**Kick-off: flat LED wash light (PAR) for small stages**

Mobile DJs, bands and school halls want a light that packs flat, sets up in a minute and lights a stage in mixed colour. We plan 30,000 a year, at a factory cost of no more than 30 US dollars.

**Use**
- Hangs from a truss clamp with an M10 bolt, or stands on the floor with nothing added. A safety wire must be able to hold it.
- The hung light bears ten times its weight.
- Tilts through at least 180 degrees, set by hand, and holds with 10 N of cable hanging from its plugs.
- Mixes red, green, blue and amber, in a beam of 10 to 25 degrees.
- Runs from a 3-pin XLR DMX line, or alone, including to music. The address can be read and set in the dark.
- Silent: it is used at weddings and in theatres.

**Size**
- Folded, at most 280 wide, 305 high and 85 mm deep, over knobs and connectors. That is the cell in our carrying case.
- At most 1.5 kg.

**Connections**
- 100 to 240 V through a standard IEC cord.
- Mains for the next lights through a NEMA 5-15 socket, 12 A in all.
- DMX in and out.
- Our 12 V battery pack, which has a four-pin GX16 plug.
- Sockets take a 100 N push, and the mains outlet a 70 N pull.

**Surroundings and safety**
- Dry rooms up to 40 °C, IP20.
- Bare mains parts at least 6 mm from low-voltage parts.

**Means**
We are a lighting maker with our own assembly hall, test bay and toolroom. Regular suppliers do die casting, extrusion, turning, sheet metal, moulding, painting, glass, rubber, cable sets and circuit boards, and we buy from the usual electronics and fastener catalogues.

**Design reasoning**

**Thin and silent**

The 85 mm depth and the ban on noise settle the light source first. A few 3 W emitters would be compact, but they put all their heat in a few square centimetres and want a finned sink. The power supply must also sit behind the light source. With 25 mm of fins between them, a head that otherwise comes to 74 mm would grow to 99. So I spread the heat over 180 small 10 mm LEDs on one round board. Their own domes give a 15 degree beam, so no lenses are needed.

On a 12 V rail, red, blue and amber run in threes and green in pairs, with one green alone: 67 strings at about 20 mA, or 67 × 0.02 = 1.34 A and 16 W. A bought 30 W open-frame supply carries that in cool air; what it can give inside the warm head has to be worked out from its derating curve.

The depth then adds up from the rear panel. Bosses hold the supply's board 10 mm down and its tallest part ends at 31. The LED board's back lies at 41.5 and the front face at 66. The battery connector stands 8 mm out behind, which makes 74.

Air enters a grid of 168 holes behind the supply and leaves through three curved vents. Behind each vent a baffle leaves a 1 mm slit along both sides. Six notches in the LED board let air through to the LEDs. The supply's solder side would face the open grid, so a thin insulating sheet lies between them, 4 mm clear of the panel.

**The shell**

A pressed aluminium tub is the real rival. In 1.5 mm sheet it weighs about 300 g, against 210 for a 2.5 mm moulded one. It would also need an earth bond and separate brackets for every board. At 30,000 a year a mould is soon paid for, and the cost aim decides: one tub in flame-retardant PC-ABS carries the sockets, the pivots and every board but the LED board.

The panel has large holes exactly where plugs are pushed with 100 N. A 30 mm strip of 2.5 mm wall has a second moment of 30 × 2.5³ / 12 = 39 mm⁴. A rib 1.5 mm thick at the root and 17.5 tall has about 600. I run such ribs between and beside the sockets, with low ones under the boards. The mould asks for an even wall, draft, and screw bosses cored down to the wall. The panel's openings lie in the line of draw. The two pivot seats do not, so each gets a slide.

The front is a separate ring. Full-height bosses in the tub would be 56 mm tall and hard to cool, so the ring has six hollow towers that reach down to short bosses. Screws of only 9.5 mm go down inside them. Four posts on the ring carry the LED board. Since the LEDs form the beam, the window needs no moulded optic. A die-cut disc of 1.5 mm polycarbonate is cheaper and does the job.

**Hanging, standing and tilting**

One yoke plus a loose floor foot would serve, but a foot gets lost and the brief wants nothing added. I use two yokes, one hinged inside the other. Folded, the clamp bolt goes through both and they share the load. Spread to 60 degrees, they form an A whose feet are about 130 mm apart, centre to centre. The tilt axis then stands about 169 × cos 30° = 146 mm up, and the head sweeps a radius of about 125 at its wire eye, so it clears the floor.

Both yokes are 25 × 2 mm S500MC strap, pierced, bent no tighter than its thickness and powder coated. Together they weigh about 420 g. Strap of 3 mm for both would add 210 g and bring a 1.33 kg light past the 1.5 kg limit.

The second yoke and its hinge nuts need room beside the head. If the main yoke ran straight up from the pivots, the hinge nuts would strike the head. So the main yoke's legs step outward by 8.5 mm just above the knobs. The step also stops the second yoke at 92 degrees either way.

Each hinge is an M3 screw with a 0.5 mm nylon shim between the straps and a lock nut that sets the drag. On the floor the head sits about 18 mm off centre, toward the second yoke's foot, which takes up to 8 N. If the floor is slippery, the hinges must hold 8 N × 65 mm = 0.5 N m.

For tilt, a knob on each side squeezes leg, rubber washer and housing wall together. A toothed joint would hold harder, but only in steps. At 0.5 N m an M6 thread pulls about 0.5 / (0.2 × 0.006) = 420 N. With friction of 0.5 at a mean radius of 7.8 mm, each side holds 1.6 N m. Cables leave their plugs some 110 mm from the axis, so they ask for 10 N × 110 mm = 1.1 N m in all, and the head's weight adds little because the axis lies near mid-depth.

The thread is a bought square steel nut in a moulded pocket inside the wall. An insert set from outside would be pulled outwards by every tightening; the nut is drawn against 4 mm of plastic. The LED board's rim lies over the pocket's mouth and keeps the nut in. The knob is nylon, moulded over a standard M6 × 25 bolt.

With both knobs screwed out, the head would fall past a safety wire that only loops through the yokes. So a 2 mm steel plate on the rear panel stands out above the head, with a 10 mm hole for the wire's hook. A 100 mm fall that stops within 3 mm would pull with about 2 × 13 × 100 / 3 = 870 N. Two M3 screws would then press on the 2.5 mm wall with 870 / (2 × 3 × 2.5) = 58 MPa, about where PC-ABS yields. Four halve that to 29. With the head aimed down, though, the wire pulls square to the plate: 870 N × 18 mm on 48 × 2² / 6 = 32 mm³ is 490 MPa, and S235 yields at 235. The plate must be made thicker or flanged, and the wall's bending worked out. The screws' ends inside lie over 70 mm from the mains.

**Mains through, mains in**

The link to the next light runs straight from inlet to outlet in 14 AWG wire, so its 12 A never passes the light's own 1 A fuse. Only the supply's branch does. Inlet, outlet, XLR sockets, battery connector, display and switches are all catalogue parts. The outlet snaps in, and the panel is thinned to 1.6 mm there for its barbs.

**Putting it together**

Inlet, outlet, battery connector and wire eye go on the tub first. The DMX board follows with its sockets, then the control board with display, buttons and microphone. Next come barrier, supply, wiring and pivot nuts. The cover and LED board are fitted to the ring, the LED lead is plugged in, and the ring is screwed down. The rubber washers are stretched over spigots on the tub, the hinged yokes spring over them, and the knobs go in. The fuse drawer is last.

**Check against the brief**

- Size: met. 250 wide over the knobs, 276 high, 74 deep over the battery connector, against 280, 305 and 85.
- Mass: estimated at 1.33 kg, against 1.5; to be weighed with the relay and the stiffer wire eye in place.
- M10 clamp: met, by an 11 mm hole in both yokes.
- Safety wire: it loops through the closed yokes and hooks into the head's own eye; whether yokes and eye hold a drop is to be tested, once the eye's plate is stiffened. It must be hooked in once the head is aimed, with no more than 100 mm of slack.
- Ten times the weight, 130 N: to be tested. I estimate 200 MPa in the clamped pair. In a hurry someone will hang the light by just one yoke, which then sees at most 2 × 200 = 400 MPa. S235 would yield at 235, so both are of S500MC, which yields at 500; either one alone is to be tested as well.
- Floor standing: met in geometry. The drag is to be tested, and the lock nuts may need tightening as the shims wear. A hand pushing the second yoke makes it slip at roughly 25 N.
- Tilt: met for range, as the head turns right round. Holding is to be tested, since it rests on an assumed friction and the rubber may settle.
- Colours and beam: met, with 15 degree LEDs, against 10 to 25, in four colours. Through 360 ohms, green pairs draw (12 − 6) / 360 = 16.7 mA with 3.0 V dies, so a high-voltage lot will be dimmer.
- DMX, stand-alone and music: provided for by the control board, a lit four-digit display, four buttons and a microphone; to be tested.
- Silence: there is no fan; whine from the supply while the light dims is to be tested.
- Mains input: met; the supply takes 100 to 240 V.
- Battery input: the GX16 socket takes the pack's plug; running from it is to be tested.
- 12 A link: on 100 to 125 V mains, warming is to be tested; the sockets are rated 15 A. Missed above that: a NEMA 5-15 outlet is rated 125 V, and on 200 to 240 V it could set fire to whatever 120 V equipment is plugged in. A relay must keep the outlet dead on anything but 100 to 125 V mains; its room and cost have to be worked out.
- Socket forces: to be tested. I expect about 1.3 mm of give at the DMX output under 100 N. The outlet's 70 N pull rests on two barbs that catch 0.7 mm each.
- 40 °C: to be tested. I estimate 76 °C at the LED board, against the LEDs' 85.
- IP20: met; a 12.5 mm ball must stay out, and the widest openings, the vents, are 6 mm wide with baffles behind. The grid holes are 2.4 mm at most.
- 6 mm spacing: met between the fixed parts. The tightest place is over the supply, whose tallest part ends 10.5 mm short of the LED board; LED legs trimmed to 3 mm leave 7.5. The wires must be tied apart.
- Cost: not costed; prices for all parts and labour, relay included, must be added up against the 30 dollars before release. The single tub, coil-strip yokes, flat die-cut cover and catalogue parts serve it.

Two points stay open. The yokes have no earth wire; housing and nut pockets are their second insulation, which the safety test must confirm. The DMX board's holes must be checked against the chosen sockets before boards are ordered.

The model that follows does not yet have the outlet's relay or the stiffer wire eye. Relay, yokes and wire eye all guard people, so the light cannot be released until both are in and all three are tested.

design.py (build123d, millimetres) builds the pieces and their assembly, and ends with product, the parts list, where each made piece names the folder of its shop programs. Its other words: bodies: what moves as one, the first standing still; joins: how the copies of a body hold; joints: a tree, each at 0 in the pose drawn; after: joints that move first; holds_by: the pair that keeps a setting, or hand, or load; stops: copies that meet at the end of a range; cables: drawn only; order: each copy with the way it comes from, and how far; show: about six seconds of the product at work; stands: false if it is held, hung or bolted down; mounted: what a wall, door or bench holds; comes_out: pulls right out; carries: the load of its use; yearly: how many are made in a year; spec: the ratings, loads, sizes and flows of such a product. Part 1 of 2:

FILE: design.py
"""Slim LED PAR wash light: 180 LEDs in a moulded tub that tilts in a double yoke.

The head's pieces share one frame: x to the right and y up on the rear panel, z = 0 on its face, the inside below it.
"""
from math import atan, cos, degrees, radians, sin, sqrt, tan

from build123d import *


# Housing
REAR_R, FRONT_R, EDGE_R = 105, 106.5, 2
LOBES, LOBE_ARC, RAMP_ARC, SCALLOP = 10, 12, 5.5, 2.5
TUB_DEPTH, DEPTH, WALL = 59, 66, 2.5
DRAFT, BOSS_DRAFT, CORNER_R = 1, 0.5, 0.8
LIP_R, LIP_T, LIP_H, LAP_PLAY = 105.1, 1, 2.8, 0.3  # the lip that pilots the front ring and seats the cover
BOSS_D, PILOT, SCREW_HOLE = 5.8, 2.3, 3.2  # for 2.9 thread-forming screws
RIB, RIB_DEPTH, LOW_RIB_DEPTH = 1.5, 20, 6.5  # thickness at the root, and depths below the panel's face
PIVOT_DEPTH, SEAT_X, SEAT_D = 36, 106.5, 22
SPIGOT_D, SPIGOT_H, WASHER_HOLE = 9, 0.8, 8.7  # the friction washer is stretched over it
PAD_X, POCKET_X, POCKET_WALL, POCKET_PLAY = 102.5, 92, 1, 0.4  # the pivot nut's seat, and the far end of its pocket

# Rear panel
DISPLAY_AT, DISPLAY_SIZE, DISPLAY_PLAY = (0, 70), (30, 14), 0.5
BUTTON_Y, BUTTON_PITCH, BUTTON_HOLE = 56, 8, 4.5
BUTTONS = [((k - 1.5) * BUTTON_PITCH, BUTTON_Y) for k in range(4)]
POT_AT, POT_HOLE = (-36, 68.5), 8.5
MIC_AT = (POT_AT[0], BUTTON_Y)
ROUND_AT, ROUND_PAD, ROUND_THREAD, ROUND_BORE = (43.5, 72.5), 20, 16, 12.5  # GX16
ROUND_WASHER = 0.6
ROUND_PINS = [(-2.4, 2.4), (2.4, 2.4), (-2.8, -2.4), (2.8, -2.4)]
XLR_Y, XLR_HOLE, XLR_SCREW_HOLE = 17, 24, 3
XLRS = [(-11.5, XLR_Y), (17, XLR_Y)]
XLR_SCREWS = [(-9.5, 12), (9.5, -12)]  # D-size pattern, 19 x 24
XLR_PINS = [(-3.81, 0), (3.81, 0), (0, -3.81)]  # IEC 61076-2-103
XLR_THIRD_TAIL, XLR_SHELL_TAIL = (0, -4.45), (0, -8.255)  # of the female and the male socket
INLET_AT, INLET_BODY, INLET_FLANGE, SOCKET_DEPTH = (63.5, 21), (27, 31), 2.5, 18.5
INLET_SCREWS = [(-18, 0), (18, 0)]
INLET_PINS = [(-7, 3.5), (7, 3.5), (0, 7.5)]  # IEC 60320 C14: live, neutral, earth
FUSE_Y, FUSE_DEPTH, FUSE_D, FUSE_L = -9.5, 9, 5.2, 20
FUSE_CLIPS = [(side * (FUSE_L / 2 + 0.4), FUSE_Y) for side in (-1, 1)]
OUTLET_AT, OUTLET_PAD, OUTLET_BODY = (66, -23), (41, 36), (24, 22)
SNAP_WALL, SNAP_LEDGE, SNAP_PLAY = 1.6, 2.5, 0.2  # the panel is thinned from behind for the outlet's barbs
OUTLET_PINS = [(6.35, 5.5), (-6.35, 5.5), (0, -6.4)]  # NEMA 5-15R: live, neutral, earth
PAD_H, CUTOUT_PLAY = 0.5, 0.4
GRID_AT, GRID_PITCH, GRID_COUNT, GRID_HOLE = (7, -48.5), (3.9, 4), (14, 12), 2.4
VENT_RADII, VENT_W, VENT_ARC, BAFFLE_W = (48.5, 60.5, 72.5), 6, 31, 4
EYE_AT, EYE_SIZE, EYE_T = (0, 102.5), (48, 33), 2  # a steel plate that stands out above the head, for the safety wire's hook
EYE_HOLE_AT, EYE_HOLE, EYE_SCREWS = (0, 109), 10, [(x, 91) for x in (-19, -9, 9, 19)]

# Inside: depths below the panel's face
BOARD_T, BOSS_DEPTH = 1.6, 10
CONTROL_AT, CONTROL_SIZE = (-10, 57), (82, 54)
CONTROL_HOLES = [(x, y) for x in (-21, 21) for y in (39, 79)]
POT_LUGS, POT_LUG_HOLE, XLR_PIN_HOLE, XLR_TAIL_HOLE = [(-4.4, 0.5), (4.4, 0.5)], 2.1, 1.6, 1.2
DMX_DEPTH, DMX_AT, DMX_SIZE = 22, ((XLRS[0][0] + XLRS[1][0]) / 2, XLR_Y), (48, 22)
SUPPLY_SIZE, SUPPLY_LEADS = (76.2, 50.8), 2.8  # 3 x 2 inch open frame, behind the grid
BARRIER_SIZE, BARRIER_T, BARRIER_HOLE = (86, 60, 4), 0.5, 6.2  # length, width and corner radius
SUPPLY_HOLES = [(x, y) for x in (-34.9, 34.9) for y in (-22.2, 22.2)]
SUPPLY_MAINS, SUPPLY_OUT = [(33, 8), (33, -8), (33, 0)], [(-33, 2), (-33, -2)]  # live, neutral, earth; plus, minus
BODY_DEPTH, TAB_DEPTH, ROUND_TAIL = 19, 27, 13  # of inlet and outlet, and of the battery connector's pins
LED_DEPTH, LED_BOARD_R, LED_PITCH, NOTCH_R = 41.5, 101, 11.8, 14
RING_SCREW_R, RING_SCREWS, RING_HOLE, WINDOW_R = 95, 6, 3.6, 89.5
TOWER_D, WELL_D, NEST, LED_RELIEF = 9, 6.2, 1.5, 10  # the ring's hollow towers, which nest on the housing's bosses; the free length of the LED board's screws
COVER_R, COVER_T, COVER_PLAY = 105, 1.5, 0.7
PIP_D, PIPS = 3, 12  # on the ring, they hold the cover on the housing's lip; it flexes between the two

# Yokes, about the knobs' axis
STRAP_T, STRAP_W, WASHER_T = 2, 25, 1.5
YOKE_X, YOKE_TOP, YOKE_BEND = 118.5, 169, 16  # outside sizes, inside radius
STEP_Z, STEP_ANGLE, STEP_BEND = 21, 78, 2  # S500MC bends no tighter than its thickness
HINGE_Z, HINGE_HOLE, HINGE_SCREW_L = 36, 3.4, 10  # the M3 screw's point ends at the lock nut's crown
SHIM_BORE, SHIM_D, SHIM_T = 3.2, 7, 0.5  # the plain and the wave washer under the nut
HINGE_WASHER_D = 12  # a nylon shim between the straps gives an even drag and spares their coat
SECOND_GAP, SECOND_BEND, SECOND_END = 1.5, 16, 6
CLAMP_HOLE = 11  # a truss clamp's M10 bolt and washer draw both yokes together, so that they share the load
LEG_X = SEAT_X + WASHER_T
SECOND_X, SECOND_TOP = YOKE_X - STRAP_T - SHIM_T, YOKE_TOP - STRAP_T - SECOND_GAP
NUT_X = SECOND_X - STRAP_T - 2 * SHIM_T  # the lock nut sets the hinge's drag; the wave washer under it is pressed flat

# Knobs
KNOB_D, KNOB_H, KNOB_RIBS, NECK_D, NECK_H, COLLAR_H = 28.5, 15, 48, 17, 5.5, 1.5
STUD_D, STUD_L, STUD_AF, STUD_HEAD, STUD_HOLE = 6, 25, 10, 4, 6.6  # ISO 4017 M6 x 25
STUD_Z = KNOB_H - WALL - STUD_HEAD
NUT_AF, NUT_T = 10, 5  # DIN 557 M6

UP, DOWN = (Align.CENTER, Align.CENTER, Align.MIN), (Align.CENTER, Align.CENTER, Align.MAX)
CUT, SIDES = Mode.SUBTRACT, (-1, 1)


def polar(r, angle):
    return r * cos(radians(angle)), r * sin(radians(angle))


def about(centre, spots):
    return [(centre[0] + x, centre[1] + y) for x, y in spots]


def below(depth):
    return Plane.XY.offset(-depth)


RING_HOLES = [polar(RING_SCREW_R, 90 + k * 360 / RING_SCREWS) for k in range(RING_SCREWS)]
LED_HOLES = [polar(RING_SCREW_R, angle) for angle in (60, 120, 240, 300)]
COVER_HOLES = [(RING_HOLES, TOWER_D + 2 * COVER_PLAY), (LED_HOLES, BOSS_D + 2 * COVER_PLAY)]

# Ribs behind the panel, (from, to) by their depth: deep ones round the sockets, low ones under the boards
RIB_LEFT, RIB_MIDDLE, RIB_RIGHT, RIB_SUPPLY = GRID_AT[0] + SUPPLY_HOLES[0][0], DMX_AT[0], 34, GRID_AT[0] + SUPPLY_HOLES[-1][0]
RIB_BOTTOM, RIB_TOP, RIB_STEP = -(NUT_AF + POCKET_PLAY + POCKET_WALL) / 2, CONTROL_HOLES[0][1], 28.5
RIBS = {RIB_DEPTH: [((RIB - POCKET_X, 0), (POCKET_X - RIB, 0)), ((-FRONT_R, RIB_BOTTOM), (FRONT_R, RIB_BOTTOM)), ((RIB_RIGHT, RIB_TOP), (FRONT_R, RIB_TOP)),
                    *(((x, RIB_BOTTOM), (x, y)) for x, y in ((RIB_LEFT, RIB_STEP), (RIB_MIDDLE, RIB_STEP), (RIB_RIGHT, RIB_TOP)))],
        LOW_RIB_DEPTH: [((-FRONT_R, RIB_TOP), (RIB_RIGHT, RIB_TOP)), ((RIB_LEFT, -FRONT_R), (RIB_LEFT, RIB_TOP)),
                        ((RIB_MIDDLE, RIB_STEP), (RIB_MIDDLE, RIB_TOP)), ((RIB_SUPPLY, -FRONT_R), (RIB_SUPPLY, RIB_BOTTOM))],
        PIVOT_DEPTH - (NUT_AF + POCKET_PLAY) / 2: [((side * (PAD_X - NUT_T / 2), 0), (side * FRONT_R, 0)) for side in SIDES]}  # the pivot nuts stand on these


def plug(at, ways, angle=0):
    """The pins of a 2.5 mm wire-to-board header."""
    return about(at, [polar(2.5 * (k - (ways - 1) / 2), angle) for k in range(ways)])


POWER_PLUG, BATTERY_PLUG, COLOUR_PLUG, DATA_PLUG = plug((-23, 70), 2), plug((3, 80), 4), plug((-36, 35), 5), plug((24.5, 56), 3)  # on the control board
DMX_PLUG, LED_PLUG = plug((DMX_AT[0], XLR_Y - 6), 3), plug(polar(85, 120), 5, 30)  # on the other two boards


def scalloped(r, scallop):
    """The wall's outline: lobes on radius r, and valleys between them."""
    pitch = 360 / LOBES
    with BuildSketch() as outline:
        with BuildLine():
            lobes = [CenterArc((0, 0), r, k * pitch - LOBE_ARC / 2, LOBE_ARC) for k in range(LOBES)]
            valleys = [CenterArc((0, 0), r - scallop, k * pitch + LOBE_ARC / 2 + RAMP_ARC, pitch - LOBE_ARC - 2 * RAMP_ARC) for k in range(LOBES)]
            for a, b in zip(lobes + valleys, valleys + lobes[1:] + lobes[:1]):
                Spline(a @ 1, b @ 0, tangents=(a % 1, b % 0))
        make_face()
    return outline.face()


def tub(inset=0, floor=0):
    """The housing's outer body, or the room inset from it. The valleys run out toward the round front."""
    part = floor / TUB_DEPTH
    rear = scalloped(REAR_R + (FRONT_R - REAR_R) * part - inset, SCALLOP * (1 - part))
    with BuildPart() as body:
        loft([Pos(Z=-floor) * rear, Pos(Z=-TUB_DEPTH) * scalloped(FRONT_R - inset, 0)], ruled=True)
    return body.part


def drafted(d, high, mode=Mode.ADD):
    """A post that thickens as it rises from the current places."""
    Cone(d / 2, d / 2 + high * tan(radians(BOSS_DRAFT)), high, align=UP, mode=mode)


def pilot(deep):
    """A screw's hole that narrows as it rises from the current places."""
    Cone(PILOT / 2, PILOT / 2 - deep * tan(radians(BOSS_DRAFT)), deep, align=UP, mode=CUT)


def ribs():
    with BuildPart() as web:
        for depth, lines in RIBS.items():
            with BuildSketch(below(WALL)):
                for (x0, y0), (x1, y1) in lines:
                    with Locations(((x0 + x1) / 2, (y0 + y1) / 2)):
                        Rectangle(abs(x1 - x0) + RIB, abs(y1 - y0) + RIB)
            extrude(amount=WALL - depth, taper=BOSS_DRAFT)
    return web.part


def nut_pockets():
    """Each keeps a pivot nut from turning, and every wire off nut and stud, and so insulates the yokes. The LED board's rim shuts its mouth."""
    mouth, slot = LED_DEPTH - 0.3, NUT_T + POCKET_PLAY
    seat = PAD_X + (mouth - PIVOT_DEPTH) * tan(radians(BOSS_DRAFT))
    inward = (Align.MAX, Align.CENTER)
    with BuildPart() as pockets:
        with BuildSketch(below(mouth)):
            with PolarLocations(FRONT_R, 2):
                Rectangle(FRONT_R - POCKET_X + POCKET_WALL, NUT_AF + POCKET_PLAY + 2 * POCKET_WALL, align=inward)
            with PolarLocations(seat, 2):
                Rectangle(seat - POCKET_X, NUT_AF + POCKET_PLAY, align=inward, mode=CUT)
            with PolarLocations(seat - slot, 2), GridLocations(0, NUT_AF - 1, 1, 2):
                Rectangle(POCKET_WALL, 2, align=inward)
        extrude(amount=mouth - WALL, taper=-BOSS_DRAFT)
    return pockets.part


def snap_recess():
    with BuildPart() as recess:
        with BuildSketch(below(SNAP_WALL - PAD_H)):
            with Locations(OUTLET_AT):
                RectangleRounded(*(size + 2 * SNAP_LEDGE for size in OUTLET_BODY), 1)
        extrude(amount=-WALL, taper=-10)
    return recess.part


def vent_arcs(width, longer=0):
    """Three curved strips about the panel's centre."""
    with BuildSketch() as strips:
        for r in VENT_RADII:
            arc = VENT_ARC + degrees(longer / r)
            with BuildLine():
                CenterArc((0, 0), r, 180 - arc / 2, arc)
            trace(line_width=width)
    return strips.sketch


def make_housing():
    with BuildPart() as housing:
        add(tub())
        fillet(faces().sort_by(Axis.Z)[-1].edges(), EDGE_R)
        add(tub(WALL, WALL), mode=CUT)
        fillet(faces().filter_by(Plane.XY).sort_by(Axis.Z)[-2].edges(), CORNER_R)

        add((ribs() + nut_pockets()) & tub(WALL / 2))
        with BuildSketch(below(TUB_DEPTH)):
            Circle(LIP_R)
            Circle(LIP_R - LIP_T, mode=CUT)
        extrude(amount=-LIP_H)

        # Pivots: a flat seat and a spigot for the washer, and the stud's hole
        with Locations([Plane((side * SEAT_X, 0, -PIVOT_DEPTH), z_dir=(side, 0, 0)) for side in SIDES]):
            Cone(SEAT_D / 2 + 1, SEAT_D / 2, WALL, align=DOWN)
            Cylinder(SPIGOT_D / 2, SPIGOT_H, align=UP)
            Hole(STUD_HOLE / 2, 2 * WALL)

        # Short screw bosses, cored down to the wall
        inner = CONTROL_HOLES + about(GRID_AT, SUPPLY_HOLES) + RING_HOLES
        with Locations(below(BOSS_DEPTH)):
            with Locations(inner + about(INLET_AT, INLET_SCREWS)):
                drafted(BOSS_D, BOSS_DEPTH - WALL)
            with Locations(inner):
                pilot(BOSS_DEPTH - WALL)

        # Low pads round the outlet and the battery connector
        with BuildSketch():
            with Locations(OUTLET_AT):
                RectangleRounded(*OUTLET_PAD, 5)
            with Locations(ROUND_AT):
                RectangleRounded(ROUND_PAD, ROUND_PAD, 3.5)
        extrude(amount=PAD_H, taper=30)
        add(snap_recess(), mode=CUT)

        # Openings
        with BuildSketch(below(WALL)):
            with Locations(DISPLAY_AT):
                RectangleRounded(*(size + 2 * DISPLAY_PLAY for size in DISPLAY_SIZE), 0.5)
            with Locations(BUTTONS):
                Circle(BUTTON_HOLE / 2)
            with Locations(POT_AT):
                Circle(POT_HOLE / 2)
            with Locations(MIC_AT):
                Circle(1.1)
                with PolarLocations(3.6, 4, 45):
                    SlotOverall(2.8, 1.8)
            with Locations(ROUND_AT):
                Circle((ROUND_THREAD + CUTOUT_PLAY) / 2)
            with Locations(EYE_SCREWS):
                Circle(HINGE_HOLE / 2)
            with Locations(XLRS):
                Circle(XLR_HOLE / 2)
                with Locations(XLR_SCREWS):
                    Circle(XLR_SCREW_HOLE / 2)
            for at, body in ((INLET_AT, INLET_BODY), (OUTLET_AT, OUTLET_BODY)):
                with Locations(at):
                    RectangleRounded(*(size + CUTOUT_PLAY for size in body), 0.5)
            add(vent_arcs(VENT_W))
        extrude(amount=WALL + PAD_H, taper=-DRAFT, mode=CUT)
        with Locations(about(INLET_AT, INLET_SCREWS)):
            Cone(PILOT / 2 - 0.1, PILOT / 2, BOSS_DEPTH - 2, align=DOWN, mode=CUT)
        with Locations(GRID_AT), GridLocations(*GRID_PITCH, *GRID_COUNT):
            Cone(GRID_HOLE / 2 - 0.3, GRID_HOLE / 2, WALL, align=DOWN, mode=CUT)

        # A baffle bridges each curved vent, with a slit at both sides
        with BuildSketch(below(WALL)):
            add(vent_arcs(BAFFLE_W, 2 * WALL))
        extrude(amount=-1.5)
    return housing.part


def make_front_ring():
    """Its rim lies on z = 0 and its face looks up. Hollow towers reach down to the housing's bosses, four posts carry the LED board, and pips bear on the cover."""
    high, lean = DEPTH - TUB_DEPTH, 0.05
    under, skirt = high - WALL, LIP_R + LAP_PLAY
    foot, post = BOSS_DEPTH - TUB_DEPTH, LED_DEPTH + BOARD_T - TUB_DEPTH
    with BuildPart() as ring:
        with BuildSketch(Plane.XZ):
            Polygon((FRONT_R, 0), (FRONT_R, LIP_H), (FRONT_R - lean, high), (WINDOW_R + lean, high), (WINDOW_R, under), (skirt - lean, under), (skirt, 1), (skirt + 0.3, 0), align=None)
            fillet(vertices().group_by(Axis.Y)[-2].sort_by(Axis.X)[-1], 0.6)
            fillet(vertices().group_by(Axis.Y)[-1], 1.5)
        revolve(axis=Axis.Z)
        with Locations(RING_HOLES):
            with Locations((0, 0, foot - NEST)):
                drafted(TOWER_D, under - foot + NEST)
                Cone(BOSS_D / 2 + 0.5, BOSS_D / 2 + 0.2, NEST, align=UP, mode=CUT)
            with Locations((0, 0, foot + WALL)):
                drafted(WELL_D, high - foot, CUT)
                Hole(RING_HOLE / 2, 2 * WALL)
        with Locations([(x, y, post) for x, y in LED_HOLES]):
            drafted(BOSS_D, under - post)
            Cone(SCREW_HOLE / 2 + 0.1, SCREW_HOLE / 2, LED_RELIEF, align=UP, mode=CUT)
            with Locations((0, 0, LED_RELIEF)):
                pilot(under - post - LED_RELIEF)
        with Locations((0, 0, under)), PolarLocations(RING_SCREW_R, PIPS, 180 / PIPS):
            Cone(PIP_D / 2 - 0.2, PIP_D / 2, under - LIP_H - COVER_T, align=DOWN)
    return ring.part


def plate(thickness, outline, *holes):
    """A flat piece; holes: (places, diameter)."""
    with BuildPart() as flat:
        with BuildSketch():
            add(outline)
            for spots, d in holes:
                with Locations(spots):
                    Circle(d / 2, mode=CUT)
        extrude(amount=thickness)
    return flat.part


def make_cover():
    return plate(COVER_T, Circle(COVER_R), *COVER_HOLES)


def make_barrier():
    """Shields the supply's solder side from the grid. It lies on the low ribs, with the supply's bosses through it."""
    return plate(BARRIER_T, RectangleRounded(*BARRIER_SIZE), (SUPPLY_HOLES, BARRIER_HOLE))


def make_led_board():
    """The notches pass the ring's towers and the cooling air."""
    with BuildSketch() as outline:
        Circle(LED_BOARD_R)
        with PolarLocations(WINDOW_R + NOTCH_R, RING_SCREWS, 90):
            Circle(NOTCH_R, mode=CUT)
    return plate(BOARD_T, outline.sketch, (LED_HOLES, SCREW_HOLE))


def make_control_board():
    return plate(BOARD_T, Pos(CONTROL_AT) * RectangleRounded(*CONTROL_SIZE, 2), (CONTROL_HOLES, SCREW_HOLE), (about(POT_AT, POT_LUGS), POT_LUG_HOLE))


def make_dmx_board():
    pins, tails = about(XLRS[0], XLR_PINS) + about(XLRS[1], XLR_PINS[:2]), about(XLRS[0], [XLR_SHELL_TAIL]) + about(XLRS[1], [XLR_THIRD_TAIL])
    return plate(BOARD_T, Pos(DMX_AT) * RectangleRounded(*DMX_SIZE, 2), (pins, XLR_PIN_HOLE), (tails, XLR_TAIL_HOLE))


def make_friction_washer():
    return plate(WASHER_T, Circle(SEAT_D / 2), ([(0, 0)], WASHER_HOLE))


def make_wire_eye():
    """Holds the head on the safety wire if both knobs are out."""
    return plate(EYE_T, Pos(EYE_AT) * RectangleRounded(*EYE_SIZE, 6), (EYE_SCREWS, HINGE_HOLE), ([EYE_HOLE_AT], EYE_HOLE))


# The middle line of each yoke's right half, (x, z) from the top to the leg's end
MID = STRAP_T / 2
STEP_FALL = (YOKE_X - LEG_X - STRAP_T) / tan(radians(STEP_ANGLE))
MAIN_PATH = [(0, YOKE_TOP - MID), (YOKE_X - MID, YOKE_TOP - MID), (YOKE_X - MID, STEP_Z + STEP_FALL / 2), (LEG_X + MID, STEP_Z - STEP_FALL / 2), (LEG_X + MID, -STRAP_W / 2)]
SECOND_PATH = [(0, SECOND_TOP - MID), (SECOND_X - MID, SECOND_TOP - MID), (SECOND_X - MID, HINGE_Z - SECOND_END)]
# Path, bend radii, corner radius at the ends, and the (height, diameter) of the holes in both legs
MAIN_YOKE = (MAIN_PATH, [YOKE_BEND, STEP_BEND, STEP_BEND], STRAP_W / 2 - 1, [(0, STUD_HOLE), (HINGE_Z, HINGE_HOLE)])
SECOND_YOKE = (SECOND_PATH, [SECOND_BEND], SECOND_END, [(HINGE_Z, HINGE_HOLE)])

def yoke(path, bends, end_r, holes):
    """A strap bent along the path and its mirror image."""
    corners = [(-x, z) for x, z in path[:0:-1]] + path[1:]
    with BuildPart() as strap:
        with BuildLine(Plane.XZ.offset(STRAP_W / 2)):
            FilletPolyline(corners, radius=[r + MID for r in bends[::-1] + bends])
        with BuildSketch(Plane((corners[0][0], 0, corners[0][1]))):
            Rectangle(STRAP_T, STRAP_W)
        sweep()
        with BuildSketch(Plane.YZ):
            with Locations((0, path[-1][1])):
                outline = Rectangle(STRAP_W, 2 * YOKE_TOP, align=(Align.CENTER, Align.MIN))
            fillet(outline.vertices().group_by(Axis.Y)[0], end_r)
            for z, d in holes:
                with Locations((0, z)):
                    Circle(d / 2, mode=CUT)
        extrude(amount=YOKE_X + 1, both=True, mode=Mode.INTERSECT)
        with Locations((0, 0, path[0][1])):
            Hole(CLAMP_HOLE / 2)
    return strap.part


def make_main_yoke():
    return yoke(*MAIN_YOKE)


def make_second_yoke():
    return yoke(*SECOND_YOKE)

def make_knob():
    """The neck bears on z = 0. Head and neck are cored from below"""
    r, rim, lean = KNOB_D / 2, NECK_H + COLLAR_H, 1.5
    sleeve, neck, cored = STUD_D / 2 + 1.7, NECK_D / 2, STUD_Z - WALL
    with BuildPart() as knob:
        with BuildSketch(Plane.XZ):
            Polygon((0, 0), (sleeve, 0), (sleeve + 0.1, cored), (neck - 2, cored), (neck - 1.9, 0), (neck, 0), (neck + 0.2, KNOB_H - WALL), (r - 3.2, KNOB_H - WALL),
                    (r - 3, NECK_H), (r - 1.3, NECK_H), (r - 1, rim), (r, rim), (r - (KNOB_H - rim) * tan(radians(lean)), KNOB_H), (0, KNOB_H), align=None)
            fillet(vertices().group_by(Axis.Y)[-2], CORNER_R)
            fillet(vertices().group_by(Axis.Y)[-1].sort_by(Axis.X)[-1], EDGE_R)
        revolve(axis=Axis.Z)
        with Locations((0, 0, rim)), PolarLocations(r + 0.3, KNOB_RIBS, 180 / KNOB_RIBS):
            Cylinder(0.8, 2 * KNOB_H, rotation=(0, -lean, 0), mode=CUT)
        with Locations((0, 0, STUD_Z)):
            add(make_stud(), mode=CUT)
    return knob.part


# Bought parts: their outer shapes and contacts only

def pan_screw(d, length, head_d, head_h, point):
    with BuildPart() as screw:
        with BuildSketch(Plane.XZ):
            tip = 0.1 * d if point > d / 2 else 0.38 * d
            Polygon((0, -length), (tip, -length), (d / 2, point - length), (d / 2, 0), (head_d / 2, 0), (head_d / 2, head_h), (0, head_h), align=None)
            fillet(vertices().group_by(Axis.Y)[-1].sort_by(Axis.X)[-1], head_h * 0.55)
        revolve(axis=Axis.Z)
        with BuildSketch(Plane.XY.offset(head_h)):
            Rectangle(d, d / 4)
            Rectangle(d / 4, d)
        extrude(amount=-head_h * 0.6, mode=CUT)
    return screw.part


def tapping_screw(d, length):
    return pan_screw(d, length, 1.9 * d, 0.83 * d, 0.8 * d)


def make_stud():
    with BuildPart() as stud:
        with BuildSketch():
            RegularPolygon(STUD_AF / 2, 6, major_radius=False)
        extrude(amount=STUD_HEAD)
        Cylinder(STUD_D / 2, STUD_L, align=DOWN)
        chamfer(edges().sort_by(Axis.Z)[0], 0.6)
    return stud.part


def make_pivot_nut():
    return plate(NUT_T, RectangleRounded(NUT_AF, NUT_AF, 0.5), ([(0, 0)], STUD_D))


def nut(thread, across, high, collar=0):
    with BuildPart() as body:
        with BuildSketch():
            RegularPolygon(across / 2, 6, major_radius=False)
        extrude(amount=high)
        if collar:
            Cylinder(across * 0.47, high + collar, align=UP)
            fillet(edges().sort_by(Axis.Z)[-1], collar / 2)
        Hole(thread / 2)
    return body.part


def flat_washer(bore, outside, thickness):
    return plate(thickness, Circle(outside / 2), ([(0, 0)], bore))


def rod(d, top, bottom):
    with BuildPart() as pin:
        with Locations((0, 0, bottom)):
            Cylinder(d / 2, top - bottom, align=UP)
    return pin.part


def blade(t, w, top):
    """A flat contact that ends in a tab behind the inlet or outlet."""
    with BuildPart() as contact:
        with Locations((0, 0, top)):
            Box(t, w, top + TAB_DEPTH, align=DOWN)
    return contact.part


def make_inlet_pin():
    return blade(2, 4, -1)


def make_fuse_clip():
    return blade(0.8, 4.8, -5)


def make_outlet_contact():
    return blade(0.8, 4.8, -12)


def make_inlet():
    face = INLET_FLANGE + 1
    with BuildPart() as inlet:
        with BuildSketch():
            Polygon((24, 0), (14, 16.5), (-14, 16.5), (-24, 0), (-14, -16.5), (14, -16.5), align=None)
            fillet(vertices().filter_by(lambda v: abs(v.Y) < 1), 8)
            fillet(vertices().filter_by(lambda v: abs(v.Y) > 16), 3)
        extrude(amount=INLET_FLANGE)
        with BuildSketch():
            RectangleRounded(29, 33, 3)
        extrude(amount=face)
        Box(*INLET_BODY, BODY_DEPTH, align=DOWN)
        with BuildSketch(Plane.XY.offset(face)):
            with Locations((0, 5.5)):
                Rectangle(24.5, 16.5)
            chamfer(vertices().group_by(Axis.Y)[-1], 4.5)
            fillet(vertices().group_by(Axis.Y)[0], 2.5)
            with Locations((0, FUSE_Y)):
                Rectangle(24.5, 10)
        extrude(amount=-SOCKET_DEPTH, mode=CUT)
        with Locations(INLET_SCREWS):
            Hole(SCREW_HOLE / 2)
        with Locations(INLET_PINS):
            add(make_inlet_pin(), mode=CUT)
        with Locations(FUSE_CLIPS):
            add(make_fuse_clip(), mode=CUT)
    return inlet.part


def make_fuse_drawer():
    with BuildPart() as drawer:
        with Locations((0, 0, INLET_FLANGE + 1)):
            Box(24.3, 9.8, 4, align=DOWN)
            Box(9, 9.8, SOCKET_DEPTH, align=DOWN)
        with BuildSketch(Plane.XY.offset(INLET_FLANGE + 1)):
            with Locations((0, 1.5)):
                Rectangle(17, 3)
                with GridLocations(13.5, 0, 2, 1):
                    Rectangle(3.5, 4.5)
        extrude(amount=-0.8, mode=CUT)
        with Locations(Plane.YZ.shift_origin((0, 0, -FUSE_DEPTH))):
            Hole(FUSE_D / 2)
    return drawer.part


def make_outlet():
    wide, high = OUTLET_BODY
    with BuildPart() as outlet:
        with BuildSketch(Plane.XY.offset(PAD_H)):
            RectangleRounded(26.5, 26.5, 1)
        extrude(amount=2.5)
        with Locations((0, 0, PAD_H)):
            Box(wide - 5, high, PAD_H + BODY_DEPTH, align=DOWN)
        with BuildSketch(Plane.XZ):  # two spring arms, each with a barb behind the wall
            x, barb, catch = wide / 2, CUTOUT_PLAY / 2 + 0.7, PAD_H - SNAP_WALL - SNAP_PLAY
            Polygon((0, -BODY_DEPTH), (x, -BODY_DEPTH), (x, -8), (x + barb, catch), (x, catch), (x, 0), (x - 1.2, 0), (x - 1.2, 2 - BODY_DEPTH), (0, 2 - BODY_DEPTH), align=None)
            mirror(about=Plane.YZ)
        extrude(amount=5, both=True)
        with BuildSketch(Plane.XY.offset(PAD_H + 2.5)):
            for at, length in zip(OUTLET_PINS, (7.2, 8.7)):
                with Locations(at):
                    Rectangle(3, length)
            with Locations(OUTLET_PINS[2]):
                Circle(3)
                Rectangle(6, 3, align=(Align.CENTER, Align.MAX))
        extrude(amount=-BODY_DEPTH - 1, mode=CUT)
        with Locations(OUTLET_PINS):
            add(make_outlet_contact(), mode=CUT)
    return outlet.part


def contact_pin(d, top, collar, bottom, hole=XLR_PIN_HOLE, aside=0):
    """A contact; its collar is moulded into the insulator, and its tail suits a board's hole, aside from its axis."""
    with BuildPart() as pin:
        add(rod(d, top, collar))
        if top - collar > 2 * d:
            fillet(edges().sort_by(Axis.Z)[-1], 0.4 * d)
        add(rod(d + 0.6, collar, collar - 2))
        with Locations((0, aside)):
            add(rod(hole - 0.2, collar, bottom))
    return pin.part


XLR_TAIL = -DMX_DEPTH - BOARD_T - 1


def make_xlr_pin():
    return contact_pin(2.4, -4, -18, XLR_TAIL)


def make_xlr_shell_contact():
    return contact_pin(1, -14, -18, XLR_TAIL, XLR_TAIL_HOLE)


def make_xlr_contact():
    return contact_pin(2.4, -14, -18, XLR_TAIL)


def make_xlr_third_contact():
    return contact_pin(2.4, -14, -18, XLR_TAIL, XLR_TAIL_HOLE, XLR_THIRD_TAIL[1] - XLR_PINS[2][1])


def xlr(male):
    with BuildPart() as socket:
        with BuildSketch(below(WALL)):
            RectangleRounded(26, 31, 3.5)
            with Locations(XLR_SCREWS):
                Circle(0.95, mode=CUT)
        extrude(amount=-7)
        add(rod(23, 0.8, -DMX_DEPTH))
        fillet(edges().sort_by(Axis.Z)[-1], 0.6)
        if male:
            add(rod(19.2, 1, -1.5), mode=CUT)
            add(rod(16, 1, -17), mode=CUT)
            with Locations((0, 8, 1)):
                Box(4, 2.4, 18, align=DOWN, mode=CUT)
            with Locations(XLR_PINS):
                add(make_xlr_pin(), mode=CUT)
            with Locations(XLR_SHELL_TAIL):
                add(make_xlr_shell_contact(), mode=CUT)
        else:
            add(rod(19.4, 1, -14) - rod(15.6, 0, -14), mode=CUT)
            with Locations(XLR_PINS):
                add(rod(2.5, 1, -14), mode=CUT)
                add(rod(3.6, 1, -0.5), mode=CUT)
            with Locations(XLR_PINS[:2]):
                add(make_xlr_contact(), mode=CUT)
            with Locations(XLR_PINS[2]):
                add(make_xlr_third_contact(), mode=CUT)
    return socket.part


def make_round_shell():
    with BuildPart() as shell:
        add(rod(ROUND_THREAD, 8, -8))
        add(rod(18.5, PAD_H + 2, PAD_H))
        chamfer(edges().sort_by(Axis.Z)[-1], 0.5)
        Hole(ROUND_BORE / 2)
        with Locations((0, -ROUND_BORE / 2)):  # the key
            add(rod(2.4, 7.5, -1))
    return shell.part


def make_round_pin():
    return contact_pin(2, 6, -3, -ROUND_TAIL)


def make_round_insulator():
    with BuildPart() as insulator:
        add(rod(ROUND_BORE, -1, -8))
        with Locations(ROUND_PINS):
            add(make_round_pin(), mode=CUT)
    return insulator.part


# The control board's panel parts stand on z = 0
DISPLAY_H = BOSS_DEPTH - 0.3
DISPLAY_PINS = [((k - 2.5) * 2.54, y) for y, row in ((-5.08, range(6)), (5.08, range(5, -1, -1))) for k in row]


def make_segments():
    """Four slanted figures of seven bars and a point, cast on one backing."""
    with BuildPart() as segments:
        with BuildSketch(Plane.XY.offset(DISPLAY_H)):
            with GridLocations(7.4, 0, 4, 1):
                with Locations([(y * tan(radians(8)), y) for y in (-4.3, 0, 4.3)]):
                    SlotOverall(3.2, 1.1)
                with Locations([(x + y * tan(radians(8)), y) for x in (-2.1, 2.1) for y in (-2.15, 2.15)]):
                    SlotOverall(3.7, 1.1, rotation=82)
                with Locations((2.8, -4.4)):
                    Circle(0.5)
        extrude(amount=-1)
        with Locations((0, 0, DISPLAY_H - 1)):
            Box(DISPLAY_SIZE[0] - 1, DISPLAY_SIZE[1] - 3, 1, align=DOWN)
    return segments.part


def make_display():
    with BuildPart() as display:
        with Locations((0, 0, DISPLAY_H)):
            Box(*DISPLAY_SIZE, 7.2, align=DOWN)
        with Locations(DISPLAY_PINS):
            Cylinder(0.3, 3, align=UP)
        add(make_segments(), mode=CUT)
    return display.part


BUTTON_TRAVEL, BUTTON_D = 0.25, 3.5


def make_switch():
    with BuildPart() as switch:
        Box(6, 6, 3.6, align=UP)
        add(rod(BUTTON_D + 0.1, 4, 1.5 - BUTTON_TRAVEL), mode=CUT)
    return switch.part


def make_button():
    with BuildPart() as button:
        add(rod(BUTTON_D, 12, 1.5))
        fillet(edges().sort_by(Axis.Z)[-1], 0.8)
    return button.part


def make_pot():
    with BuildPart() as pot:
        Box(11, 9.8, 6.5, align=UP)
        Cylinder(3.7, 9, align=UP)
        add(rod(6.1, 9, 2), mode=CUT)
    return pot.part


def make_pot_shaft():
    with BuildPart() as shaft:
        add(rod(6, 11, 2))
        with Locations((0, 0, 11)):
            Box(6, 0.8, 1.2, rotation=(0, 0, 30), align=DOWN, mode=CUT)
    return shaft.part


def make_supply():
    """The board's underside lies on z = 0; on it stand transformer, capacitors, heat sink and terminal pins, whose ends keep the barrier down."""
    with BuildPart() as supply:
        Box(*SUPPLY_SIZE, BOARD_T, align=UP)
        with Locations(SUPPLY_HOLES):
            Hole(SCREW_HOLE / 2)
        for (x, y), size in (((-4, 0), (24, 24, 21)), ((4, 20), (30, 4, 19)), ((20, -15), (12, 8, 14))):
            with Locations((x, y)):
                Box(*size, align=UP)
        for at, d, high in (((19, 4), 16, 21), ((-23, 9), 10, 17), ((-23, -9), 10, 17)):
            with Locations(at):
                Cylinder(d / 2, high, align=UP)
        with Locations(SUPPLY_MAINS + SUPPLY_OUT):
            Box(1.2, 1.2, 12, align=UP)
            Box(1.2, 1.2, SUPPLY_LEADS, align=DOWN)
    return supply.part


# Places: the knobs' axis lies along x, and the panel looks toward -y
AXIS = Pos(0, 0, FRONT_R)
PANEL = AXIS * Pos(0, -PIVOT_DEPTH, 0) * Rot(90, 0, 0)


def facing_out(at=(0, 0), depth=0):
    return PANEL * Pos(*at, -depth)


def facing_in(at=(0, 0), depth=0):
    return facing_out(at, depth) * Rot(180, 0, 0)


def sideways(side, x, z=0):
    return AXIS * Pos(side * x, 0, z) * Rot(0, side * 90, 0)


if __name__ == "__main__":
    knob, stud, washer = make_knob(), make_stud(), make_friction_washer()
    switch, button, board_screw = make_switch(), make_button(), tapping_screw(2.9, 8)
    assembly = Compound(children=[
        AXIS * make_main_yoke(),  # Main yoke-1
        AXIS * make_second_yoke(),  # Second yoke-1
        *[sideways(s, YOKE_X, HINGE_Z) * pan_screw(3, HINGE_SCREW_L, 5.6, 2.4, 0.4) for s in SIDES],  # Hinge screw
        *[sideways(s, SECOND_X, HINGE_Z) * flat_washer(SHIM_BORE, HINGE_WASHER_D, SHIM_T) for s in SIDES],  # Hinge washer
        *[sideways(s, NUT_X + SHIM_T, HINGE_Z) * flat_washer(SHIM_BORE, SHIM_D, SHIM_T) for s in SIDES],  # Plain washer
        *[sideways(s, NUT_X, HINGE_Z) * flat_washer(SHIM_BORE, SHIM_D, SHIM_T) for s in SIDES],  # Wave washer
        *[sideways(s, NUT_X, HINGE_Z) * Rot(180, 0, 0) * nut(3, 5.5, 2.4, 1.6) for s in SIDES],  # Lock nut
        *[sideways(s, LEG_X + STRAP_T) * knob for s in SIDES],  # Knob
        *[sideways(s, LEG_X + STRAP_T + STUD_Z) * stud for s in SIDES],  # Stud
        *[sideways(s, SEAT_X) * washer for s in SIDES],  # Friction washer
        *[sideways(s, PAD_X - NUT_T) * make_pivot_nut() for s in SIDES],  # Pivot nut
        PANEL * make_housing(),  # Housing-1
        facing_in(depth=TUB_DEPTH) * Rot(0, 0, 180) * make_front_ring(),  # Front ring-1
        facing_in(depth=TUB_DEPTH + LIP_H) * make_cover(),  # Cover-1
        *[facing_in(at, BOSS_DEPTH + WALL) * tapping_screw(2.9, 9.5) for at in RING_HOLES],  # Ring screw
        facing_in(depth=LED_DEPTH) * make_led_board(),  # LED board-1
        facing_out(depth=BOSS_DEPTH + BOARD_T) * make_control_board(),  # Control board-1
        facing_out(depth=DMX_DEPTH + BOARD_T) * make_dmx_board(),  # DMX board-1
        facing_in(GRID_AT, LOW_RIB_DEPTH) * make_barrier(),  # Supply barrier-1
        facing_in(GRID_AT, BOSS_DEPTH) * make_supply(),  # Power supply-1
        *[facing_in(at, BOSS_DEPTH + BOARD_T) * board_screw for at in CONTROL_HOLES],  # Board screw
        *[facing_in(at, BOSS_DEPTH + BOARD_T) * board_screw for at in about(GRID_AT, SUPPLY_HOLES)],  # Board screw
        *[facing_out(at, LED_DEPTH) * tapping_screw(2.9, 19) for at in LED_HOLES],  # LED screw
        facing_out(DISPLAY_AT, BOSS_DEPTH) * make_display(),  # Display-1
        facing_out(DISPLAY_AT, BOSS_DEPTH) * make_segments(),  # Display segments-1
        *[facing_out(at, BOSS_DEPTH) * switch for at in BUTTONS],  # Switch
        *[facing_out(at, BOSS_DEPTH) * button for at in BUTTONS],  # Button
        facing_out(POT_AT, BOSS_DEPTH) * make_pot(),  # Potentiometer-1
        facing_out(POT_AT, BOSS_DEPTH) * make_pot_shaft(),  # Potentiometer shaft-1
        facing_out(MIC_AT, BOSS_DEPTH) * rod(9.7, 6.7, 0),  # Microphone-1
        facing_out(XLRS[0]) * xlr(male=True),  # DMX input-1
        *[facing_out(at) * make_xlr_pin() for at in about(XLRS[0], XLR_PINS)],  # DMX pin
        facing_out(XLRS[0]) * Pos(XLR_SHELL_TAIL) * make_xlr_shell_contact(),  # DMX shell contact-1
        facing_out(XLRS[1]) * xlr(male=False),  # DMX output-1
        *[facing_out(at) * make_xlr_contact() for at in about(XLRS[1], XLR_PINS[:2])],  # DMX contact
        facing_out(XLRS[1]) * Pos(XLR_PINS[2]) * make_xlr_third_contact(),  # DMX third contact-1
        *[facing_out(at) * tapping_screw(2.5, 8) for centre in XLRS for at in about(centre, XLR_SCREWS)],  # Socket screw
        facing_out(INLET_AT) * make_inlet(),  # Mains inlet-1
        *[facing_out(at) * make_inlet_pin() for at in about(INLET_AT, INLET_PINS)],  # Inlet pin
        *[facing_out(at) * make_fuse_clip() for at in about(INLET_AT, FUSE_CLIPS)],  # Fuse clip
        facing_out(INLET_AT) * Pos(0, FUSE_Y) * make_fuse_drawer(),  # Fuse drawer-1
        facing_out(INLET_AT, FUSE_DEPTH) * Pos(0, FUSE_Y) * Rot(0, 90, 0) * rod(FUSE_D, FUSE_L / 2, -FUSE_L / 2),  # Fuse-1
        *[facing_out(at, -INLET_FLANGE) * tapping_screw(2.9, 9.5) for at in about(INLET_AT, INLET_SCREWS)],  # Inlet screw
        facing_out(OUTLET_AT) * make_outlet(),  # Mains outlet-1
        *[facing_out(at) * make_outlet_contact() for at in about(OUTLET_AT, OUTLET_PINS)],  # Outlet contact
        facing_out(ROUND_AT) * make_round_shell(),  # Battery connector-1
        facing_out(ROUND_AT) * make_round_insulator(),  # Connector insulator-1
        *[facing_out(at) * make_round_pin() for at in about(ROUND_AT, ROUND_PINS)],  # Connector pin
        facing_in(ROUND_AT, WALL) * flat_washer(ROUND_THREAD + 0.2, 20, ROUND_WASHER),  # Connector washer-1
        facing_in(ROUND_AT, WALL + ROUND_WASHER) * nut(ROUND_THREAD, 19, 3),  # Connector nut-1
        facing_out() * make_wire_eye(),  # Wire eye-1
        *[facing_out(at, -EYE_T) * pan_screw(3, HINGE_SCREW_L, 5.6, 2.4, 0.4) for at in EYE_SCREWS],  # Eye screw
        *[facing_in(at, WALL) * flat_washer(SHIM_BORE, SHIM_D, SHIM_T) for at in EYE_SCREWS],  # Eye washer
        *[facing_in(at, WALL + SHIM_T) * nut(3, 5.5, 2.4, 1.6) for at in EYE_SCREWS],  # Eye lock nut
    ])


def copies(name, last, first=1):
    return [f"{name}-{k}" for k in range(first, last + 1)]


def spot(at, depth=0):
    """A point of the head, in the product's frame."""
    return [at[0], depth - PIVOT_DEPTH, FRONT_R + at[1]]


def wire(colour, d, *points):
    """A wire through points (x, y, depth) of the head."""
    return {"d": d, "finish": f"{colour} plastic", "through": [["head", spot((x, y), depth)] for x, y, depth in points]}


def harness(colours, starts, start_depth, ends, end_depth, level, *via):
    """Low-voltage wires that run one above the other, from the depth level on."""
    levels = [level + k * (WIRE_D + 0.3) for k in range(len(colours))]
    return [wire(colour, WIRE_D, (*a, start_depth), (*a, (start_depth + 4 * run) / 5), *((*at, run) for at in via), (*b, (end_depth + 4 * run) / 5), (*b, end_depth))
            for colour, a, b, run in zip(colours, starts, ends, levels)]


def put(names, way, travel=70):
    return {"put": names, "from": way, "travel": travel}


REAR, FRONT, LEFT, RIGHT, ABOVE = [0, -1, 0], [0, 1, 0], [-1, 0, 0], [1, 0, 0], [0, 0, 1]
BLACK = "#1c1c1e plastic"
INLET = {"bought": "IEC C14 mains inlet with fuse drawer, 250 V 15 A"}
OUTLET = {"bought": "NEMA 5-15R snap-in outlet for panels of 0.8 to 1.8, 125 V 15 A"}
ROUND = {"bought": "GX16 4-pin panel connector"}
XLR_MALE = {"bought": "XLR 3-pin male socket for boards, D-size flange with screws 19 x 24, upright tails 7.62 x 3.81 and a shell tail"}
XLR_FEMALE = {"bought": "XLR 3-pin female socket for boards, D-size flange with screws 19 x 24, no latch, upright tails 7.62 x 4.45"}
DISPLAY = {"bought": "4-digit 7-segment LED display, 0.36 inch, red"}
SWITCH = {"bought": "tactile switch 6 x 6 x 12, 1.6 N"}
POT = {"bought": "potentiometer 9 mm 10k, slotted shaft"}
INLET_PARTS, OUTLET_PARTS = ["Mains inlet-1", *copies("Inlet pin", 3), *copies("Fuse clip", 2)], ["Mains outlet-1", *copies("Outlet contact", 3)]
ROUND_PARTS = ["Battery connector-1", "Connector insulator-1", *copies("Connector pin", 4)]

DMX_IN_PARTS, DMX_OUT_PARTS = ["DMX input-1", *copies("DMX pin", 3), "DMX shell contact-1"], ["DMX output-1", *copies("DMX contact", 2), "DMX third contact-1"]
DISPLAY_PARTS, KEYS = ["Display-1", "Display segments-1"], ("menu", "up", "down", "enter")
BEND_Z = MAIN_PATH[2][1] + (STEP_BEND + MID) * tan(radians(STEP_ANGLE / 2))
STOP_Z = BEND_Z - sqrt(STEP_BEND ** 2 - (STEP_BEND - SHIM_T) ** 2)
SWING = round(2 * degrees(atan(2 * (HINGE_Z - STOP_Z) / STRAP_W)), 1)  # the second yoke opens until its edge meets the main yoke's step
WIRE_D, BRANCH_D, LINK_D = 1.3, 2, 2.8  # 24, 20 and 14 AWG
BACK, PIN_TIP = BOSS_DEPTH + BOARD_T, BOSS_DEPTH + 12
inlet_tab, clip_tab, outlet_tab = ([(*at, TAB_DEPTH) for at in about(centre, tabs)]
                                   for centre, tabs in ((INLET_AT, INLET_PINS), (INLET_AT, FUSE_CLIPS), (OUTLET_AT, OUTLET_PINS)))
supply_in, supply_out = (about(GRID_AT, [(x, -y) for x, y in pins]) for pins in (SUPPLY_MAINS, SUPPLY_OUT))

product = {
    "name": "Slim LED PAR wash light",
    "yearly": 30000,
    "pieces": {
        "Housing": {"folder": "housing", "material": "PC-ABS V0", "finish": BLACK},
        "Front ring": {"folder": "front_ring", "material": "PC-ABS V0", "finish": BLACK},
        "Cover": {"folder": "cover", "material": "PC", "finish": "clear"},
        "Main yoke": {"folder": "main_yoke", "material": "high-strength steel S500MC", "finish": "black paint"},  # powder coat
        "Second yoke": {"folder": "second_yoke", "material": "high-strength steel S500MC", "finish": "black paint"},  # powder coat
        "Wire eye": {"folder": "wire_eye", "material": "mild steel S235", "finish": "black paint"},  # powder coat
        "Knob": {"folder": "knob", "material": "PA6", "finish": BLACK},
        "Supply barrier": {"folder": "supply_barrier", "material": "PC V0", "finish": BLACK},

        "Friction washer": {"folder": "friction_washer", "material": "rubber EPDM", "finish": "black rubber"},
        "LED board": {"folder": "led_board", "material": "FR4", "finish": "black plastic"},
        "Control board": {"folder": "control_board", "material": "FR4", "finish": "green plastic"},
        "DMX board": {"folder": "dmx_board", "material": "FR4", "finish": "green plastic"},
        "Stud": {"bought": "ISO4017 M6x25"},
        "Pivot nut": {"bought": "square nut DIN 557 M6", "finish": "zinc steel", "material": "cold-heading steel C10C",
                      "threads": [{"male": False, "d": STUD_D, "pitch": 1, "from": [0, 0, 0], "to": [0, 0, NUT_T]}]},
        "Hinge screw": {"bought": "ISO7045 M3x10 8.8", "finish": "blackened steel"},
        "Hinge washer": {"bought": "nylon washer 3.2 x 12 x 0.5", "finish": "black plastic", "material": "PA6"},
        "Plain washer": {"bought": "ISO7089 M3", "finish": "blackened steel"},
        "Wave washer": {"bought": "DIN137 M3", "finish": "blackened steel"},
        "Lock nut": {"bought": "ISO10511 M3"},
        "Eye screw": {"bought": "ISO7045 M3x10 8.8", "finish": "blackened steel"},
        "Eye washer": {"bought": "ISO7089 M3", "finish": "blackened steel"},
        "Eye lock nut": {"bought": "ISO10511 M3"},
        "Ring screw": {"bought": "TAPPING 2.9x9.5", "finish": "blackened steel"},
        "LED screw": {"bought": "TAPPING 2.9x19"},
        "Board screw": {"bought": "TAPPING 2.9x8"},
        "Inlet screw": {"bought": "TAPPING 2.9x9.5"},
        "Socket screw": {"bought": "TAPPING 2.5x8", "finish": "blackened steel"},
        "Power supply": {"bought": "open-frame power supply 3 x 2 inch, 100-240 V to 12 V 30 W", "finish": "green plastic", "grams": 90},
        "Display": {**DISPLAY, "finish": "black plastic", "grams": 4},
        "Display segments": {**DISPLAY, "finish": "white plastic"},
        "Switch": {**SWITCH, "finish": BLACK},
        "Button": {**SWITCH, "finish": BLACK},
        "Potentiometer": {**POT, "finish": "zinc steel", "grams": 3},
        "Potentiometer shaft": {**POT, "finish": BLACK},
        "Microphone": {"bought": "electret microphone 9.7 x 6.7", "finish": BLACK, "grams": 1},
        "DMX input": {**XLR_MALE, "finish": BLACK, "material": "PA6-GF30 V0"},
        "DMX pin": {**XLR_MALE, "finish": "nickel", "material": "brass C360"},
        "DMX shell contact": {**XLR_MALE, "finish": "nickel", "material": "phosphor bronze"},
        "DMX output": {**XLR_FEMALE, "finish": BLACK, "material": "PA6-GF30 V0"},
        "DMX contact": {**XLR_FEMALE, "finish": "nickel", "material": "brass C360"},
        "DMX third contact": {**XLR_FEMALE, "finish": "nickel", "material": "brass C360"},
        "Mains inlet": {**INLET, "finish": BLACK, "material": "PA6-GF30 V0"},
        "Inlet pin": {**INLET, "finish": "nickel", "material": "brass C260"},
        "Fuse clip": {**INLET, "finish": "nickel", "material": "phosphor bronze"},
        "Fuse drawer": {**INLET, "finish": BLACK, "material": "PA6-GF30 V0"},
        "Fuse": {"bought": "fuse 5 x 20, T 1 A 250 V", "finish": "nickel", "grams": 1},  # a glass tube with two caps
        "Mains outlet": {**OUTLET, "finish": "#262626 plastic", "material": "PA6 V0"},
        "Outlet contact": {**OUTLET, "finish": "brass", "material": "brass C260"},
        "Battery connector": {**ROUND, "finish": "nickel", "material": "zinc",
                              "threads": [{"male": True, "d": ROUND_THREAD, "pitch": 1, "from": [0, 0, 0], "to": [0, 0, -8]}]},
        "Connector insulator": {**ROUND, "finish": BLACK, "material": "bakelite"},
        "Connector pin": {**ROUND, "finish": "nickel", "material": "brass C360"},
        "Connector washer": {"bought": "toothed lock washer 16.2 x 20 x 0.6", "finish": "zinc steel", "material": "spring steel"},
        "Connector nut": {"bought": "panel nut M16x1", "finish": "nickel", "material": "zinc",
                          "threads": [{"male": False, "d": ROUND_THREAD, "pitch": 1, "from": [0, 0, 0], "to": [0, 0, 3]}]},
    },
    "bodies": {
        "main yoke": ["Main yoke-1", *copies("Hinge screw", 2), *copies("Hinge washer", 2), *copies("Plain washer", 2), *copies("Wave washer", 2), *copies("Lock nut", 2)],
        "second yoke": ["Second yoke-1"],
        "head": ["Housing-1", "Front ring-1", "Cover-1", *copies("Ring screw", 6), *copies("Pivot nut", 2), *copies("Friction washer", 2), "LED board-1", *copies("LED screw", 4),
                 "Supply barrier-1", "Power supply-1", *copies("Board screw", 8), "Control board-1", *DISPLAY_PARTS, *copies("Switch", 4), "Potentiometer-1", "Microphone-1", "DMX board-1", *DMX_IN_PARTS,
                 *DMX_OUT_PARTS, *copies("Socket screw", 4), *INLET_PARTS, *copies("Inlet screw", 2), *OUTLET_PARTS, *ROUND_PARTS, "Connector washer-1", "Connector nut-1",
                 "Wire eye-1", *copies("Eye screw", 4), *copies("Eye washer", 4), *copies("Eye lock nut", 4)],
        "left knob": ["Knob-1", "Stud-1"],
        "right knob": ["Knob-2", "Stud-2"],
        "drawer": ["Fuse drawer-1", "Fuse-1"],
        "sensitivity": ["Potentiometer shaft-1"],
        **{key: [f"Button-{k}"] for k, key in enumerate(KEYS, 1)},
    },
    "joins": [
        *[[f"Knob-{k}", f"Stud-{k}", "overmould"] for k in (1, 2)],
        *[[part, "Control board-1", "solder"] for part in ("Display-1", "Potentiometer-1", "Microphone-1", *copies("Switch", 4))],  # by leads through the board
        *[[pin, "DMX board-1", "solder"] for pin in DMX_IN_PARTS[1:] + DMX_OUT_PARTS[1:]],
        ["Mains outlet-1", "Housing-1", "snap"],
        ["Connector insulator-1", "Battery connector-1", "press"],  # fixed by the connector's maker
    ],
    "joints": [
        {"name": "tilt", "type": "hinge", "on": "main yoke", "moves": "head", "at": [0, 0, FRONT_R], "axis": RIGHT,
         "after": {"left knob": 180, "right knob": 180}, "holds_by": ["Friction washer-1", "Main yoke-1"]},
        {"name": "spread", "type": "hinge", "on": "main yoke", "moves": "second yoke", "at": [0, 0, FRONT_R + HINGE_Z], "axis": RIGHT,
         "range": [-SWING, SWING], "holds_by": ["Hinge washer-1", "Second yoke-1"]},
        *[{"name": name, "type": "screw", "on": "head", "moves": name, "at": [0, 0, FRONT_R], "axis": way, "pitch": 1, "range": [0, 360 * (STUD_L - STUD_Z)], "comes_out": True}
          for name, way in (("left knob", LEFT), ("right knob", RIGHT))],
        *[{"name": key, "type": "slide", "on": "head", "moves": key, "at": spot(at), "axis": FRONT, "range": [0, BUTTON_TRAVEL]} for key, at in zip(KEYS, BUTTONS)],
        {"name": "sensitivity", "type": "hinge", "on": "head", "moves": "sensitivity", "at": spot(POT_AT), "axis": FRONT, "range": [-140, 140]},
        {"name": "drawer", "type": "slide", "on": "head", "moves": "drawer", "at": spot((INLET_AT[0], INLET_AT[1] + FUSE_Y)), "axis": REAR, "range": [0, SOCKET_DEPTH], "comes_out": True},
    ],
    "stops": [{"joint": "spread", "at": side * SWING, "between": ["Second yoke-1", "Main yoke-1"]} for side in SIDES],
